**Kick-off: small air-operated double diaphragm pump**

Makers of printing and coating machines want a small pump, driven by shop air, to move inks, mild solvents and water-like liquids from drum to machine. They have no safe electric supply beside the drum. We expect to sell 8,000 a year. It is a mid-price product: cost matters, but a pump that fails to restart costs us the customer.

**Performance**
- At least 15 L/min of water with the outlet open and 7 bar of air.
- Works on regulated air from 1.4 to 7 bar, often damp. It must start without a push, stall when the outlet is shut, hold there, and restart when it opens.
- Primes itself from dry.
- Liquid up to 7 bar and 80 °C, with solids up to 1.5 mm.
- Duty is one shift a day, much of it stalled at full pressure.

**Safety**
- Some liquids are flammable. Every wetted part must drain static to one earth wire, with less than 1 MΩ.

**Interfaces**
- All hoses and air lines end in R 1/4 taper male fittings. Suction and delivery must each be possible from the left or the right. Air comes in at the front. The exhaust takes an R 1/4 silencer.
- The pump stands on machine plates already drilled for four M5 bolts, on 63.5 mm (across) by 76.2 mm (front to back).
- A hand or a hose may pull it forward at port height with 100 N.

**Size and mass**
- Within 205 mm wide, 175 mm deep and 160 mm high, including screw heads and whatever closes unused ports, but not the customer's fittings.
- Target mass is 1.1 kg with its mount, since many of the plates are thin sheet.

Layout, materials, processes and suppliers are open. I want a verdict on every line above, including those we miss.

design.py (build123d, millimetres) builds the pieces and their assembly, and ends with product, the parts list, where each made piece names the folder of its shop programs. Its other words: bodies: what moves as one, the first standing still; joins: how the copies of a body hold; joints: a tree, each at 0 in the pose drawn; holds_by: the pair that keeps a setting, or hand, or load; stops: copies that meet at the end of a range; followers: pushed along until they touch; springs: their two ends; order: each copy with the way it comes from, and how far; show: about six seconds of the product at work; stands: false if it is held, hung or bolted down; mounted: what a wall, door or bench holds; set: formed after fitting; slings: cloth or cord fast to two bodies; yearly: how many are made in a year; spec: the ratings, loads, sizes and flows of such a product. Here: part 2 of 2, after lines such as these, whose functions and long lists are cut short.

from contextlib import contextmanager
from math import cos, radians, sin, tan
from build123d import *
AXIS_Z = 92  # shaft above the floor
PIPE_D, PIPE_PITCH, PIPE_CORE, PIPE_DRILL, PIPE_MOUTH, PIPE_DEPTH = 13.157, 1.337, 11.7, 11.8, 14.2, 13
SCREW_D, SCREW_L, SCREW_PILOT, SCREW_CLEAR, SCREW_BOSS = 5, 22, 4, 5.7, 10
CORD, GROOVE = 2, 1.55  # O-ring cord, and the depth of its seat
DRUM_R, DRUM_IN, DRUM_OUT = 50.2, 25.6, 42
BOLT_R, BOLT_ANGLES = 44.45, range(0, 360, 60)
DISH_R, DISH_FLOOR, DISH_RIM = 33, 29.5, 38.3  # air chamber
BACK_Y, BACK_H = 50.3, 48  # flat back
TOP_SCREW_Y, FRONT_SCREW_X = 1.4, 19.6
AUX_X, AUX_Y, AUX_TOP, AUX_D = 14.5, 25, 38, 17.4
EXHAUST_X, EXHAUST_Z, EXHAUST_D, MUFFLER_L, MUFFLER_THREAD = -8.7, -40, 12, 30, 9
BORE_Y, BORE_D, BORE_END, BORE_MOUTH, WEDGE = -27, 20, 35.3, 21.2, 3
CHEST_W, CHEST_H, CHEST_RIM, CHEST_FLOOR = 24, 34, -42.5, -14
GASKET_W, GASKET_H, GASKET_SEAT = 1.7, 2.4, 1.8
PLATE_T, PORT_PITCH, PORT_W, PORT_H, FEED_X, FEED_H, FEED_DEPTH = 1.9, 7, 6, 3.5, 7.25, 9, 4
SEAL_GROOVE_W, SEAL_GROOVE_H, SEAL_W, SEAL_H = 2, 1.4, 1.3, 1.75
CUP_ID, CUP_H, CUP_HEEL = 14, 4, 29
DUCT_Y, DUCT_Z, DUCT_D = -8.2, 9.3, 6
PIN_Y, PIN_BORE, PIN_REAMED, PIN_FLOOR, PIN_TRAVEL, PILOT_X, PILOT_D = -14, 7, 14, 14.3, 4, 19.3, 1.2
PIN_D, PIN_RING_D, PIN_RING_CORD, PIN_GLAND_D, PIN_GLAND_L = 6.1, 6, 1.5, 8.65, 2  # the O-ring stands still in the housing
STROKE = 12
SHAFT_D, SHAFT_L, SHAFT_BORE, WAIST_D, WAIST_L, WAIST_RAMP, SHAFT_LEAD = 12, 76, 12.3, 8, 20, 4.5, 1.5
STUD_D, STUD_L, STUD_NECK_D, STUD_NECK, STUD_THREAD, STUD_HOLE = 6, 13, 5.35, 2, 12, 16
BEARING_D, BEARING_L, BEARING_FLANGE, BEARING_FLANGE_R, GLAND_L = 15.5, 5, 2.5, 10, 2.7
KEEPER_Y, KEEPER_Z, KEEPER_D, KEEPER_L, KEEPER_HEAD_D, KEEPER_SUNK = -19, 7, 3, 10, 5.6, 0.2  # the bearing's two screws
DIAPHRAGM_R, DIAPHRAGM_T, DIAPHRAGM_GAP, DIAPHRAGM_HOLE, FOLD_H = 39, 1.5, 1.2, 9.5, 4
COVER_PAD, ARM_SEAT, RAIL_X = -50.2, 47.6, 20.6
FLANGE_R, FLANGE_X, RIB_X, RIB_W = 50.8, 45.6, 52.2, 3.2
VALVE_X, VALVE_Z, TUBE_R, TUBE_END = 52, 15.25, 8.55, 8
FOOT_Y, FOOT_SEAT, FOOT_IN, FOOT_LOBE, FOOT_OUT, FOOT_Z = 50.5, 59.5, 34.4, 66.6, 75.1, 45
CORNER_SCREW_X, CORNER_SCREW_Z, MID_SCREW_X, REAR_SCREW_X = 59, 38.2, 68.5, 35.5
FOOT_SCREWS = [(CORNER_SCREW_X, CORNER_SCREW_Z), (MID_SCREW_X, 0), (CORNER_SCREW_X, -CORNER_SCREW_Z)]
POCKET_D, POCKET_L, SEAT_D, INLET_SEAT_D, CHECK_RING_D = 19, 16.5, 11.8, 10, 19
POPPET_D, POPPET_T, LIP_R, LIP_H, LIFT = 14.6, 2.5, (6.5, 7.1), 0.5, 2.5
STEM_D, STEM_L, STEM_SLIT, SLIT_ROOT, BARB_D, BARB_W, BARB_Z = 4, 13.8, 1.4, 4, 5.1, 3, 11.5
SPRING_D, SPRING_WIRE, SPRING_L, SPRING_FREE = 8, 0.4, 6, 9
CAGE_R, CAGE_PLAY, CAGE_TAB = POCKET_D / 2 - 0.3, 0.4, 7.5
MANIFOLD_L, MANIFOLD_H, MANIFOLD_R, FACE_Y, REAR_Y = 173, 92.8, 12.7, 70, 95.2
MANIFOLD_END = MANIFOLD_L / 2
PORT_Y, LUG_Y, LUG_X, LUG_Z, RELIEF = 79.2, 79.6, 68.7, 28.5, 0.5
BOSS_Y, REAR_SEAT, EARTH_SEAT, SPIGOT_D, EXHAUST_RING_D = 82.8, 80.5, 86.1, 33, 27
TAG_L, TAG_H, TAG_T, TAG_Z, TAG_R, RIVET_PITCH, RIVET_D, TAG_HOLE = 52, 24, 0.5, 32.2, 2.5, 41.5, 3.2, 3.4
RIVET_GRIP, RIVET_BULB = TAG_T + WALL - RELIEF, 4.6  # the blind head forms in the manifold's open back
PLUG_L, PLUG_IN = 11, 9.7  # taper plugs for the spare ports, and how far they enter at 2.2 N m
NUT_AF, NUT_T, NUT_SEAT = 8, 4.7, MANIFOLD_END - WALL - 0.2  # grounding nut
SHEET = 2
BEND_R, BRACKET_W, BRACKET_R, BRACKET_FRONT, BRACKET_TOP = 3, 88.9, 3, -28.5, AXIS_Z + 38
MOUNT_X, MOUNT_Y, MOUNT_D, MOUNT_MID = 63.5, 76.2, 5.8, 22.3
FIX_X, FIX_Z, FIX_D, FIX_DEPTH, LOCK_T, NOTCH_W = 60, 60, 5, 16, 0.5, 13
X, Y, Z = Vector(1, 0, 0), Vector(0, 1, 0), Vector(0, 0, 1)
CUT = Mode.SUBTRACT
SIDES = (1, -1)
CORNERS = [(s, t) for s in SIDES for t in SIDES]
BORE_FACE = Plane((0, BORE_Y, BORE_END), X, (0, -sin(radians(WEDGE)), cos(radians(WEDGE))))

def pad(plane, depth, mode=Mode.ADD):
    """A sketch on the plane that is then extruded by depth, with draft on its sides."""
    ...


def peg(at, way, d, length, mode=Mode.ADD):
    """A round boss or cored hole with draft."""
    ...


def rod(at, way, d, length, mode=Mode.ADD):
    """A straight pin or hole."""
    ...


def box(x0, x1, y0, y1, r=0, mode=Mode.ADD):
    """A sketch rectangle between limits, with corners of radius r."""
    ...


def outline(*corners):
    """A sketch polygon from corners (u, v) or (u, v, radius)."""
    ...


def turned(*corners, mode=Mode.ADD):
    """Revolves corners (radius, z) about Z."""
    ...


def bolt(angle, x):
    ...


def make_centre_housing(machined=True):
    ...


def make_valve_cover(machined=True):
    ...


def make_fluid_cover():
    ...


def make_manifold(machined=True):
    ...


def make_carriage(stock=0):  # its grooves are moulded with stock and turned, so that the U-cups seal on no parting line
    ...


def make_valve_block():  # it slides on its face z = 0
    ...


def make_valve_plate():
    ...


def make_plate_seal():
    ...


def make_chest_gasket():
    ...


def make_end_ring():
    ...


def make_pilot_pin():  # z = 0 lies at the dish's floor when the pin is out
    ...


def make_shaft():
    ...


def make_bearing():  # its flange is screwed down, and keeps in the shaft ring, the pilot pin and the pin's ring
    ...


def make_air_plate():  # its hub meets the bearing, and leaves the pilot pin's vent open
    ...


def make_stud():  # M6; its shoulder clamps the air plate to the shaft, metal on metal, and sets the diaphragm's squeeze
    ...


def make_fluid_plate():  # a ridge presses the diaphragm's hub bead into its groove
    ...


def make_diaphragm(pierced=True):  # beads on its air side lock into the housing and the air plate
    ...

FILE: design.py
def make_poppet():  # a narrow lip seats at z = 0; the slit stem snaps through the cage, so the check is one unit
    (r0, r1), r = LIP_R, STEM_D / 2
    with BuildPart() as barb:
        turned((0, BARB_Z), (BARB_D / 2, BARB_Z), (BARB_D / 2, BARB_Z + 0.4), (r - 0.4, STEM_L), (0, STEM_L))
        with pad(Plane.XY.offset(BARB_Z), STEM_L - BARB_Z, Mode.INTERSECT):
            Rectangle(BARB_D + 1, BARB_W)
    with BuildPart() as poppet:
        turned((0, LIP_H), (r0 - LIP_H, LIP_H), (r0, 0), (r1, 0), (POPPET_D / 2 - 0.05, LIP_H), (POPPET_D / 2, POPPET_T), (0, POPPET_T))
        peg((0, 0, POPPET_T), Z, STEM_D, BARB_Z - POPPET_T)
        add(barb.part)
        with pad(Plane.XY.offset(STEM_L), SLIT_ROOT - STEM_L, CUT):
            Rectangle(STEM_SLIT, BARB_D)
    return poppet.part

def make_cage():
    hub, r = POPPET_T + SPRING_L, CAGE_R
    with BuildPart() as cage:
        for reach in (CAGE_PLAY - hub, POCKET_L - hub):
            with pad(Plane.XY.offset(hub), reach):
                with PolarLocations((POPPET_D / 2 + 0.25 + r) / 2, 4, 45):
                    Rectangle(r - POPPET_D / 2 - 0.25, 2.8)
        with BuildSketch(Plane.XY.offset(hub)):
            Circle(SPRING_D / 2 + 0.6)
            for s in SIDES:
                Rectangle(2 * r - 2, 2.4, s * 45)
            box(0, CAGE_TAB, -1, 1)  # a tab between two legs takes the gate, clear of the pocket's wall
        extrude(amount=2.5)
        peg((0, 0, hub), -Z, SPRING_D - 2 * SPRING_WIRE - 0.4, SPRING_L - LIFT)  # seats the spring and stops the poppet
        peg((0, 0, hub + 2.5), -Z, STEM_D + 0.4, SPRING_L + 2.5, CUT)
    return cage.part


def make_check_spring():
    with BuildPart() as spring:
        rod((0, 0, 0), Z, SPRING_D, SPRING_L)
        rod((0, 0, 0), Z, SPRING_D - 2 * SPRING_WIRE, SPRING_L, CUT)
    return spring.part


def make_bracket():
    rear = REAR_Y + SHEET
    with BuildPart() as bracket:
        with BuildSketch(Plane.YZ):
            add(outline((BRACKET_FRONT, 0), (rear, 0, BEND_R + SHEET), (rear, BRACKET_TOP), (REAR_Y, BRACKET_TOP), (REAR_Y, SHEET, BEND_R), (BRACKET_FRONT, SHEET)))
        extrude(amount=BRACKET_W / 2, both=True)
        fillet(bracket.edges().filter_by(Axis.Z).group_by(Axis.Y)[0] + bracket.edges().filter_by(Axis.Y).group_by(Axis.Z)[-1], BRACKET_R)
        with Locations((0, MOUNT_MID, SHEET)), GridLocations(MOUNT_X, MOUNT_Y, 2, 2):
            Hole(MOUNT_D / 2, SHEET)
        with BuildSketch(Plane((0, rear, AXIS_Z), X, -Y)):
            with GridLocations(FIX_X, FIX_Z, 2, 2):
                Circle(SCREW_CLEAR / 2)
            with GridLocations(BRACKET_W, 0, 2, 1):  # notches for the rear screws
                SlotCenterToCenter(BRACKET_W - 2 * REAR_SCREW_X, NOTCH_W)
        extrude(amount=SHEET, mode=CUT)
        fillet(bracket.edges().filter_by(Axis.Y).filter_by(lambda e: abs(e.center().Z - AXIS_Z) < NOTCH_W and abs(e.center().X) > BRACKET_W / 2 - 1), 1.5)
    return bracket.part


def make_serial_plate():
    with BuildPart() as plate:
        with BuildSketch():
            RectangleRounded(TAG_L, TAG_H, TAG_R)
            with GridLocations(RIVET_PITCH, 0, 2, 1):
                Circle(TAG_HOLE / 2, mode=CUT)
        extrude(amount=TAG_T)
    return plate.part


def make_screw():
    with BuildPart() as screw:
        with BuildSketch():
            RegularPolygon(4, 6, major_radius=False)
        extrude(amount=4.6)
        turned((0, 0), (5, 0), (5, 4), (3.9, 4.6), (0, 4.6), mode=Mode.INTERSECT)
        turned((0, -SCREW_L), (1.8, -SCREW_L), (SCREW_D / 2, 1.5 - SCREW_L), (SCREW_D / 2, 0), (5.1, 0), (5.1, 0.9), (0, 0.9))
        turned((0, 4.2), (2.9, 4.2), (3.3, 4.6), (0, 4.6), mode=CUT)  # indented head
        with BuildSketch(Plane.XY.offset(4.6)):  # six-lobe socket T25
            Circle(2.25)
            with PolarLocations(2.45, 6):
                Circle(0.85, mode=CUT)
        extrude(amount=-2.6, mode=CUT)
    return screw.part


def make_bearing_screw():
    r, head = KEEPER_D / 2, KEEPER_HEAD_D / 2
    with BuildPart() as screw:
        turned((0, -KEEPER_L), (r - 0.4, -KEEPER_L), (r, 0.8 - KEEPER_L), (r, r - head), (head, 0), (0, 0))
        with BuildSketch():  # six-lobe socket T8
            Circle(1.2)
            with PolarLocations(1.3, 6):
                Circle(0.45, mode=CUT)
        extrude(amount=-1, mode=CUT)
    return screw.part


def make_pan_screw(length, cross):
    with BuildPart() as screw:
        height = 3.7 if cross else 3
        turned((0, -length), (1.9, -length), (FIX_D / 2, 0.6 - length), (FIX_D / 2, 0), (4.75, 0), (4.75, height, 2), (0, height))
        with BuildSketch(Plane.XY.offset(height)):
            Rectangle(5 if cross else 10, 1.2)
            if cross:
                Rectangle(1.2, 5)
        extrude(amount=-1.5, mode=CUT)
    return screw.part


def make_nut():
    with BuildPart() as nut:
        with BuildSketch():
            RegularPolygon(NUT_AF / 2, 6, major_radius=False)
            Circle(FIX_D / 2, mode=CUT)
        extrude(amount=NUT_T)
    return nut.part


def make_rivet():  # as set
    r, back = RIVET_D / 2, -RIVET_GRIP
    with BuildPart() as rivet:
        turned((1, back - RIVET_D), (r, back - RIVET_D), (RIVET_BULB / 2, back - r), (RIVET_BULB / 2, back, 0.5), (r, back),
               (r, 0), (3.2, 0), (3.1, 0.4), (1.8, 1.1), (1, 1.1))
    return rivet.part


def make_plug():
    with BuildPart() as plug:
        with BuildSketch():
            RegularPolygon(7, 6, major_radius=False)
        extrude(amount=5.5)
        rod((0, 0, 0), -Z, PIPE_D, PLUG_L)
    return plug.part


def make_washer(bore, d, t):
    with BuildPart() as washer:
        rod((0, 0, 0), Z, d, t)
        rod((0, 0, 0), Z, bore, t, CUT)
    return washer.part

def make_muffler():
    with BuildPart() as muffler:
        turned((4, MUFFLER_THREAD), (PIPE_D / 2, MUFFLER_THREAD), (PIPE_D / 2, 0), (8, 0), (8, -MUFFLER_L, 7), (0, -MUFFLER_L), (0, 4 - MUFFLER_L), (4, 4 - MUFFLER_L))
    return muffler.part


def make_u_cup():  # heel at z = 0, lips toward +z
    a, b = CUP_ID / 2, BORE_D / 2
    with BuildPart() as cup:
        turned((a, 0), (b - 0.1, 0), (b + 0.35, CUP_H), (b - 0.6, CUP_H), (b - 1.1, 1.6), (a + 1.1, 1.6), (a + 0.6, CUP_H), (a - 0.3, CUP_H))
    return cup.part


def make_o_ring(bore, cord=CORD):
    with BuildPart() as ring:
        Torus((bore + cord) / 2, cord / 2)
    return ring.part


def at(point, way, x_dir=None):
    """A place on the pump, measured from the middle of the shaft, with the piece's Z along way."""
    return Location(Plane(Vector(point) + Z * AXIS_Z, x_dir=x_dir, z_dir=way))


def pair(place):
    """That place, and the same on the opposite side of the pump."""
    return [place, Pos(0, 0, AXIS_Z) * Rot(0, 180, 0) * Pos(0, 0, -AXIS_Z) * place]


PUMP = at((0, 0, 0), Z)
# Right outlet, right inlet, left outlet, left inlet: the seat of each check, and the way it opens.
CHECKS = [(Vector(s * VALVE_X, y, t * VALVE_Z), t * Y) for s in SIDES for t, y in ((1, FACE_Y - POCKET_L), (-1, FACE_Y))]
DIAPHRAGM_X = DRUM_OUT + DIAPHRAGM_T

if __name__ == "__main__":
    screw, fluid_cover = make_screw(), make_fluid_cover()
    plate_y, shifted = CHEST_FLOOR - PLATE_T, PORT_PITCH / 2
    assembly = Compound(children=[
        PUMP * make_centre_housing(),  # Centre housing-1
        PUMP * make_valve_cover(),  # Valve cover-1
        *[p * fluid_cover for p in pair(PUMP)],  # Fluid cover
        PUMP * make_manifold(),  # Manifold-1
        Location() * make_bracket(),  # Bracket-1
        at((0, BORE_Y, shifted), Z) * make_carriage(),  # Carriage-1
        *[at((0, BORE_Y, shifted + s * CUP_HEEL), -s * Z) * make_u_cup() for s in SIDES],  # U-cup
        at((0, plate_y, shifted), -Y, X) * make_valve_block(),  # Valve block-1
        at((0, CHEST_FLOOR, 0), -Y, X) * make_valve_plate(),  # Valve plate-1
        at((0, CHEST_FLOOR + SEAL_GROOVE_H, 0), -Y, X) * make_plate_seal(),  # Plate seal-1
        at((0, CHEST_RIM + GASKET_SEAT, 0), -Y, X) * make_chest_gasket(),  # Chest gasket-1
        *[p * make_end_ring() for p in pair(PUMP * Location(BORE_FACE.offset(-GASKET_SEAT)))],  # End ring
        *[p * make_pilot_pin() for p in pair(at((DISH_FLOOR, PIN_Y, 0), X))],  # Pilot pin
        *[p * make_o_ring(PIN_RING_D, PIN_RING_CORD) for p in pair(at((DISH_FLOOR - PIN_GLAND_L / 2, PIN_Y, 0), X))],  # Pin ring
        at((0, 0, 0), X) * make_shaft(),  # Shaft-1
        *[p * make_bearing() for p in pair(at((DISH_FLOOR, 0, 0), X, Y))],  # Bearing
        *[p * make_bearing_screw() for s in SIDES for p in pair(at((DISH_FLOOR + BEARING_FLANGE - KEEPER_SUNK, KEEPER_Y, s * KEEPER_Z), X))],  # Bearing screw
        *[p * make_o_ring(SHAFT_D) for p in pair(at((DISH_FLOOR - BEARING_L - GLAND_L / 2, 0, 0), X))],  # Shaft ring
        *[p * make_air_plate() for p in pair(at((SHAFT_L / 2, 0, 0), X))],  # Air plate
        *[p * make_diaphragm() for p in pair(at((DRUM_OUT, 0, 0), X))],  # Diaphragm
        *[p * make_fluid_plate() for p in pair(at((DIAPHRAGM_X, 0, 0), X))],  # Fluid plate
        *[p * make_stud() for p in pair(at((DRUM_OUT, 0, 0), X))],  # Stud
        *[at(seat, way) * make_cage() for seat, way in CHECKS],  # Cage
        *[at(seat, way) * make_poppet() for seat, way in CHECKS],  # Poppet
        *[at(seat + way * POPPET_T, way) * make_check_spring() for seat, way in CHECKS],  # Check spring
        *[at((seat.X, FACE_Y - GROOVE / 2, seat.Z), Y) * make_o_ring(CHECK_RING_D) for seat, _ in CHECKS],  # Check ring
        at((0, BACK_Y + GROOVE / 2, 0), Y) * make_o_ring(EXHAUST_RING_D),  # Exhaust ring-1
        *[p * screw for p in pair(at((FRONT_SCREW_X, COVER_PAD, 0), -Y)) + pair(at((0, TOP_SCREW_Y, ARM_SEAT), Z))],  # Flange screw
        *[p * screw for a in BOLT_ANGLES for p in pair(at(bolt(a, RIB_X), X))],  # Flange screw
        *[p * screw for x, z in FOOT_SCREWS for p in pair(at((x, FOOT_SEAT, z), -Y))],  # Flange screw
        *[p * screw for p in pair(at((REAR_SCREW_X, REAR_SEAT, 0), Y))],  # Flange screw
        *[at((s * FIX_X / 2, REAR_Y + SHEET, t * FIX_Z / 2), Y) * make_washer(FIX_D + 0.3, 10, LOCK_T) for s, t in CORNERS],  # Lock washer
        *[at((s * FIX_X / 2, REAR_Y + SHEET + LOCK_T, t * FIX_Z / 2), Y) * make_pan_screw(FIX_DEPTH, True) for s, t in CORNERS],  # Bracket screw

        *[p * make_pan_screw(10, False) for p in pair(at((EARTH_SEAT, PORT_Y, 0), X, Z))],  # Grounding screw
        *[p * make_nut() for p in pair(at((NUT_SEAT, PORT_Y, 0), -X, Y))],  # Grounding nut
        *[at((PLUG_IN - PLUG_L - MANIFOLD_END, PORT_Y, s * VALVE_Z), -X, Z) * make_plug() for s in SIDES],  # Plug
        at((EXHAUST_X, AUX_Y, EXHAUST_Z), Z) * make_muffler(),  # Muffler-1
        at((0, FACE_Y + RELIEF, TAG_Z), -Y, X) * make_serial_plate(),  # Serial plate-1
        *[at((s * RIVET_PITCH / 2, FACE_Y + RELIEF - TAG_T, TAG_Z), -Y) * make_rivet() for s in SIDES],  # Rivet
    ])


def made(folder, material, finish, **more):
    return {"folder": folder, "material": material, "finish": finish, **more}


def thread(d, pitch, start, end, male=True):
    """A thread along Z; its pitch is negative if it forms its own."""
    return {"male": male, "d": d, "pitch": pitch, "from": [0, 0, start], "to": [0, 0, end]}


def bought(name, material, finish, screwed=None):
    return {"bought": name, "material": material, "finish": finish, "threads": [thread(*screwed)] if screwed else []}


def o_ring(bore, cord=CORD, rubber="NBR"):
    return {"bought": f"ORING {bore}x{cord}", "material": f"rubber {rubber}", "finish": "black rubber"}


def copies(name, *numbers):
    return [f"{name}-{n}" for n in numbers]


def put(names, way=None, travel=30):
    return {"put": names, "from": list(way), "travel": travel} if way else {"put": names}


def both(name, way=X, travel=30):
    """The steps that put in a right or upper copy and its opposite."""
    return [put([f"{name}-1"], way, travel), put([f"{name}-2"], -way, travel)]


def place(x, y, z):
    return [x, y, AXIS_Z + z]


ACETAL, FILLED_PP, NITRILE = "acetal (POM)", "PP-GF30", "rubber NBR"
STAINLESS, SINTERED_STAINLESS, STEEL, ALUMINIUM = "stainless steel 304", "sintered stainless steel", "structural steel S355", "aluminium 5052-H32"
CONDUCTIVE_ACETAL = ACETAL
GREY, WHITE = "#d5d5d8 plastic", "white plastic"
CHECK_NAMES = ["right outlet", "right inlet", "left outlet", "left inlet"]
RIGHT_STROKE = {"shaft": STROKE / 2, "right outlet": LIFT, "left inlet": LIFT, "left outlet": 0, "right inlet": 0}
LEFT_STROKE = {"shaft": -STROKE / 2, "right outlet": 0, "left inlet": 0, "left outlet": LIFT, "right inlet": LIFT}
AIR_IN, AIR_OUT = place(0, COVER_PAD + 3, 0), place(EXHAUST_X, AUX_Y, EXHAUST_Z + 3)
# Each air chamber, and where the carriage stands to feed it and to vent it.
CHAMBERS = [(place(s * (DISH_FLOOR + 1), DUCT_Y, -s * DUCT_Z), feeds, vents) for s, feeds, vents in ((1, 0, -PORT_PITCH), (-1, -PORT_PITCH, 0))]

product = {
    "name": "Air-operated double diaphragm pump",
    "yearly": 8000,
    "pieces": {
        "Centre housing": made("centre_housing", FILLED_PP, GREY),
        "Valve cover": made("valve_cover", FILLED_PP, GREY),
        "Fluid cover": made("fluid_cover", CONDUCTIVE_ACETAL, GREY),
        "Manifold": made("manifold", CONDUCTIVE_ACETAL, GREY),
        "Bracket": made("bracket", STEEL, "zinc steel"),
        "Carriage": made("carriage", ACETAL, WHITE),
        "Valve block": made("valve_block", ACETAL, WHITE),  # its maker also laps the sliding face
        "Valve plate": made("valve_plate", STAINLESS, "stainless steel"),
        "Plate seal": made("plate_seal", NITRILE, "black rubber"),
        "Chest gasket": made("chest_gasket", NITRILE, "black rubber"),
        "End ring": made("end_ring", NITRILE, "black rubber"),
        "Pilot pin": made("pilot_pin", "stainless steel 303", "stainless steel"),
        "Shaft": made("shaft", "stainless steel 303", "stainless steel",
                      threads=[thread(STUD_D, 1, s * SHAFT_L / 2, s * (SHAFT_L / 2 - STUD_THREAD), False) for s in SIDES]),
        "Stud": made("stud", STAINLESS, "stainless steel", threads=[thread(STUD_D, 1, -STUD_NECK, -STUD_L)]),
        "Bearing": made("bearing", ACETAL, WHITE),
        "Air plate": made("air_plate", SINTERED_STAINLESS, "stainless steel"),  # like shaft and stud, since the air carries condensate
        "Diaphragm": made("diaphragm", "TPE", "#2b2b2b plastic"),  # to be ordered carbon-filled, with at most 1,000 ohm metres
        "Fluid plate": made("fluid_plate", CONDUCTIVE_ACETAL, GREY),
        "Cage": made("cage", CONDUCTIVE_ACETAL, GREY),
        "Poppet": made("poppet", CONDUCTIVE_ACETAL, GREY),
        "Check spring": made("check_spring", STAINLESS, "stainless steel"),
        "Serial plate": made("serial_plate", ALUMINIUM, "aluminium"),
        "U-cup": bought("pneumatic piston U-cup 14 x 20 x 4, NBR", NITRILE, "black rubber"),
        "Pin ring": o_ring(PIN_RING_D, PIN_RING_CORD),  # to be ordered in 60 Shore A, so that the lowest air pressure returns the pin
        "Shaft ring": o_ring(SHAFT_D),
        "Check ring": o_ring(CHECK_RING_D, rubber="FKM"),  # to be ordered in a conductive grade
        "Exhaust ring": o_ring(EXHAUST_RING_D),
        "Bearing screw": bought("countersunk thread-forming screw for plastics 3 x 10, T8 socket, A2", STAINLESS, "stainless steel", (KEEPER_D, -1.34, -1.3, -KEEPER_L)),
        "Flange screw": bought("thread-forming screw for plastics 5 x 22, flanged hexagon head with T25 socket, A2", STAINLESS, "stainless steel", (SCREW_D, -2.24, 0, -SCREW_L)),
        "Bracket screw": {"bought": "ISO7045 M5x16", "material": STAINLESS, "finish": "stainless steel"},
        "Lock washer": {"bought": "DIN137 M5", "material": STAINLESS, "finish": "stainless steel"},
        "Grounding screw": bought("slotted pan head screw M5 x 10, ISO 1580, A2", STAINLESS, "stainless steel", (FIX_D, 0.8, 0, -10)),
        "Grounding nut": {"bought": "ISO4032 M5", "material": STAINLESS, "finish": "stainless steel"},
        "Rivet": {"bought": "blind rivet 3.2 x 6, dome, aluminium, grip 1.5 to 3.5", "material": ALUMINIUM, "finish": "aluminium", "set": True},
        "Plug": bought("hexagon taper plug R1/4, conductive acetal, with graphite thread tape", CONDUCTIVE_ACETAL, GREY, (PIPE_D, PIPE_PITCH, 0, -PLUG_L)),
        "Muffler": bought("pneumatic silencer with taper thread R1/4, porous polyethylene", "HDPE", WHITE, (PIPE_D, PIPE_PITCH, 0, MUFFLER_THREAD)),
    },
    "bodies": {
        "frame": ["Bracket-1"],
        "shaft": ["Shaft-1", *copies("Air plate", 1, 2), *copies("Fluid plate", 1, 2), *copies("Stud", 1, 2)],
        "carriage": ["Carriage-1", "Valve block-1", *copies("U-cup", 1, 2)],
        "right pin": ["Pilot pin-1"],
        "left pin": ["Pilot pin-2"],
        **{name: [f"Poppet-{n}"] for n, name in enumerate(CHECK_NAMES, 1)},
    },
    "joins": [
        *([f"Fluid plate-{n}", f"Stud-{n}", "overmould"] for n in (1, 2)),
        *([f"Stud-{n}", "Shaft-1", "glue"] for n in (1, 2)),  # medium-strength thread locker; tightened to 3.5 N m
        *([f"Poppet-{n}", f"Cage-{n}", "snap"] for n in range(1, 5)),  # the barbs keep it captive, and leave it free to lift
        *([f"Rivet-{n}", "Manifold-1", "stake"] for n in (1, 2)),  # set from the front, through the plate and the wall
    ],
    "joints": [
        {"name": "shaft", "type": "slide", "on": "frame", "moves": "shaft", "at": place(0, 0, 0), "axis": X, "range": [-STROKE / 2, STROKE / 2],
         "holds_by": "load"},
        {"name": "carriage", "type": "slide", "on": "frame", "moves": "carriage", "at": place(0, BORE_Y, 0), "axis": Z, "range": [-PORT_PITCH, 0],
         "holds_by": ["U-cup-1", "Centre housing-1"]},
        *({"name": name, "type": "slide", "on": "frame", "moves": name, "at": place(s * PILOT_X, PIN_Y, 0), "axis": -s * X, "range": [0, PIN_TRAVEL],
           "holds_by": "load"} for s, name in ((1, "right pin"), (-1, "left pin"))),
        *({"name": name, "type": "slide", "on": "frame", "moves": name, "at": place(*seat), "axis": way, "range": [0, LIFT], "holds_by": "load"}
          for name, (seat, way) in zip(CHECK_NAMES, CHECKS)),
    ],
    "stops": [
        {"joint": "shaft", "at": STROKE / 2, "between": ["Air plate-2", "Bearing-2"]},
        {"joint": "shaft", "at": -STROKE / 2, "between": ["Air plate-1", "Bearing-1"]},
        *({"joint": "carriage", "at": end, "between": ["Carriage-1", "Valve cover-1"]} for end in (0, -PORT_PITCH)),
        *({"joint": name, "at": 0, "between": [f"Pilot pin-{n}", f"Bearing-{n}"]} for n, name in ((1, "right pin"), (2, "left pin"))),
        *({"joint": name, "at": LIFT, "between": [f"Poppet-{n}", f"Cage-{n}"]} for n, name in enumerate(CHECK_NAMES, 1)),
    ],
    "followers": [  # supply air, not a spring, pushes each pin against its plate
        {"joint": "right pin", "between": ["Pilot pin-1", "Air plate-1"], "toward": -1},
        {"joint": "left pin", "between": ["Pilot pin-2", "Air plate-2"], "toward": -1},
    ],
    "slings": [[f"Diaphragm-{n}", "frame", "shaft"] for n in (1, 2)],  # membranes, clamped at rim and centre, whose fold rolls
    "springs": [{"copy": f"Check spring-{n}", "from": [name, place(*(seat + way * POPPET_T))], "to": ["frame", place(*(seat + way * (POPPET_T + SPRING_L)))]}
                for n, (name, (seat, way)) in enumerate(zip(CHECK_NAMES, CHECKS), 1)],
    "order": [
        put(["Centre housing-1"]),
        # Pins, shaft, carriage, valve block and all their seals go in with PTFE grease.
        *both("Pilot pin"), *both("Pin ring"), *both("Shaft ring"), *both("Bearing"),
        put(copies("Bearing screw", 1, 3), X), put(copies("Bearing screw", 2, 4), -X),
        put(["Plate seal-1"], -Y, 45), put(["Valve plate-1"], -Y, 45),
        {"group": "spool", "steps": [put(["Carriage-1"]), *both("U-cup", Z, 10)]},
        put(["@spool"], Z, 85), put(["Valve block-1"], -Y, 40), put(["Chest gasket-1"], -Y), *both("End ring", Z, 20),
        put(["Valve cover-1"], -Y, 65),
        put(copies("Flange screw", 1, 2), -Y), put(["Flange screw-3"], Z), put(["Flange screw-4"], -Z),
        put(["Shaft-1"], X, 85), *both("Air plate"), *both("Diaphragm"),
        # Each fluid plate is moulded over its stud, and the two are then screwed into the shaft
        *({"group": f"plate {n}", "steps": [put([f"Stud-{n}"]), put([f"Fluid plate-{n}"], s * X)]} for n, s in enumerate(SIDES, 1)),
        put(["@plate 1"], X), put(["@plate 2"], -X), *both("Fluid cover"),
        put(copies("Flange screw", *range(5, 17, 2)), X), put(copies("Flange screw", *range(6, 17, 2)), -X),
        *({"group": f"check {n}", "steps": [put([f"Cage-{n}"]), put([f"Check spring-{n}"], -way, 15), put([f"Poppet-{n}"], -way, 15)]}
          for n, (_, way) in enumerate(CHECKS, 1)),
        *(put([f"@check {n}"], Y) for n in range(1, 5)), put(copies("Check ring", 1, 2, 3, 4), Y),
        {"group": "manifold", "steps": [
            put(["Manifold-1"]), put(["Serial plate-1"], -Y), put(copies("Rivet", 1, 2), -Y), put(["Exhaust ring-1"], -Y),
            put(copies("Grounding nut", 1, 2), Y), *both("Grounding screw")]},
        put(["@manifold"], Y), put(copies("Flange screw", 23, 24), Y, 40),
        *({"put": copies("Flange screw", *range(n, 23, 2)), "path": [-Y * (SCREW_L + 1), X * s * 25]} for n, s in ((17, 1), (18, -1))),
        put(["Muffler-1"], -Z), put(copies("Plug", 1, 2), -X),
        put(["Bracket-1"], Y), put(copies("Lock washer", 1, 2, 3, 4), Y), put(copies("Bracket screw", 1, 2, 3, 4), Y),
    ],
    "show": [
        {"move": RIGHT_STROKE, "seconds": 0.8}, {"move": {"carriage": -PORT_PITCH}, "seconds": 0.3},
        {"move": LEFT_STROKE, "seconds": 1.3}, {"move": {"carriage": 0}, "seconds": 0.3},
        {"move": RIGHT_STROKE, "seconds": 1.3}, {"move": {"carriage": -PORT_PITCH}, "seconds": 0.3},
        {"move": LEFT_STROKE, "seconds": 1.3}, {"move": {"carriage": 0}, "seconds": 0.3},
    ],
    "spec": {
        "size": [182, 156, 144], "grams": 1100,
        "mates": [["Manifold-1", "G1/4"], ["Valve cover-1", "G1/4"], ["Centre housing-1", "G1/4"]],
        "loads": [
            *({"in": name, "bar": 7} for name in ("Fluid cover-1", "Fluid cover-2", "Manifold-1", "Centre housing-1", "Valve cover-1")),
            {"joint": "shaft", "newtons": 1370},  # 7 bar on one diaphragm
            {"on": "Manifold-1", "newtons": 100, "way": -Y, "at": place(0, PORT_Y, 0)},  # a hand, or a pull on the hoses
        ],
        "flows": [
            *({"of": "water", "bar": 7, "in": place(MANIFOLD_END - 3, PORT_Y, -VALVE_Z), "out": place(MANIFOLD_END - 3, PORT_Y, VALVE_Z), "bore": 1.5,
               "open": {f"{side} inlet": LIFT, f"{side} outlet": LIFT}, "shut": {f"{side} inlet": 0, f"{side} outlet": 0}} for side in ("right", "left")),
            *({"of": "air", "bar": 7, "in": AIR_IN, "out": room, "bore": 3, "open": {"carriage": feeds}, "shut": {"carriage": vents}} for room, feeds, vents in CHAMBERS),
            *({"of": "air", "bar": 7, "in": room, "out": AIR_OUT, "bore": 2, "open": {"carriage": vents}, "shut": {"carriage": feeds}} for room, feeds, vents in CHAMBERS),
            *({"of": "air", "bar": 7, "in": AIR_IN, "out": place(s * PILOT_X, PIN_Y, s * 20), "bore": 0.3, "open": {"shaft": 0}, "shut": {"shaft": -s * STROKE / 2}} for s in SIDES),
        ],
    },
    "stands": False,
    "mounted": ["Bracket-1"],
}
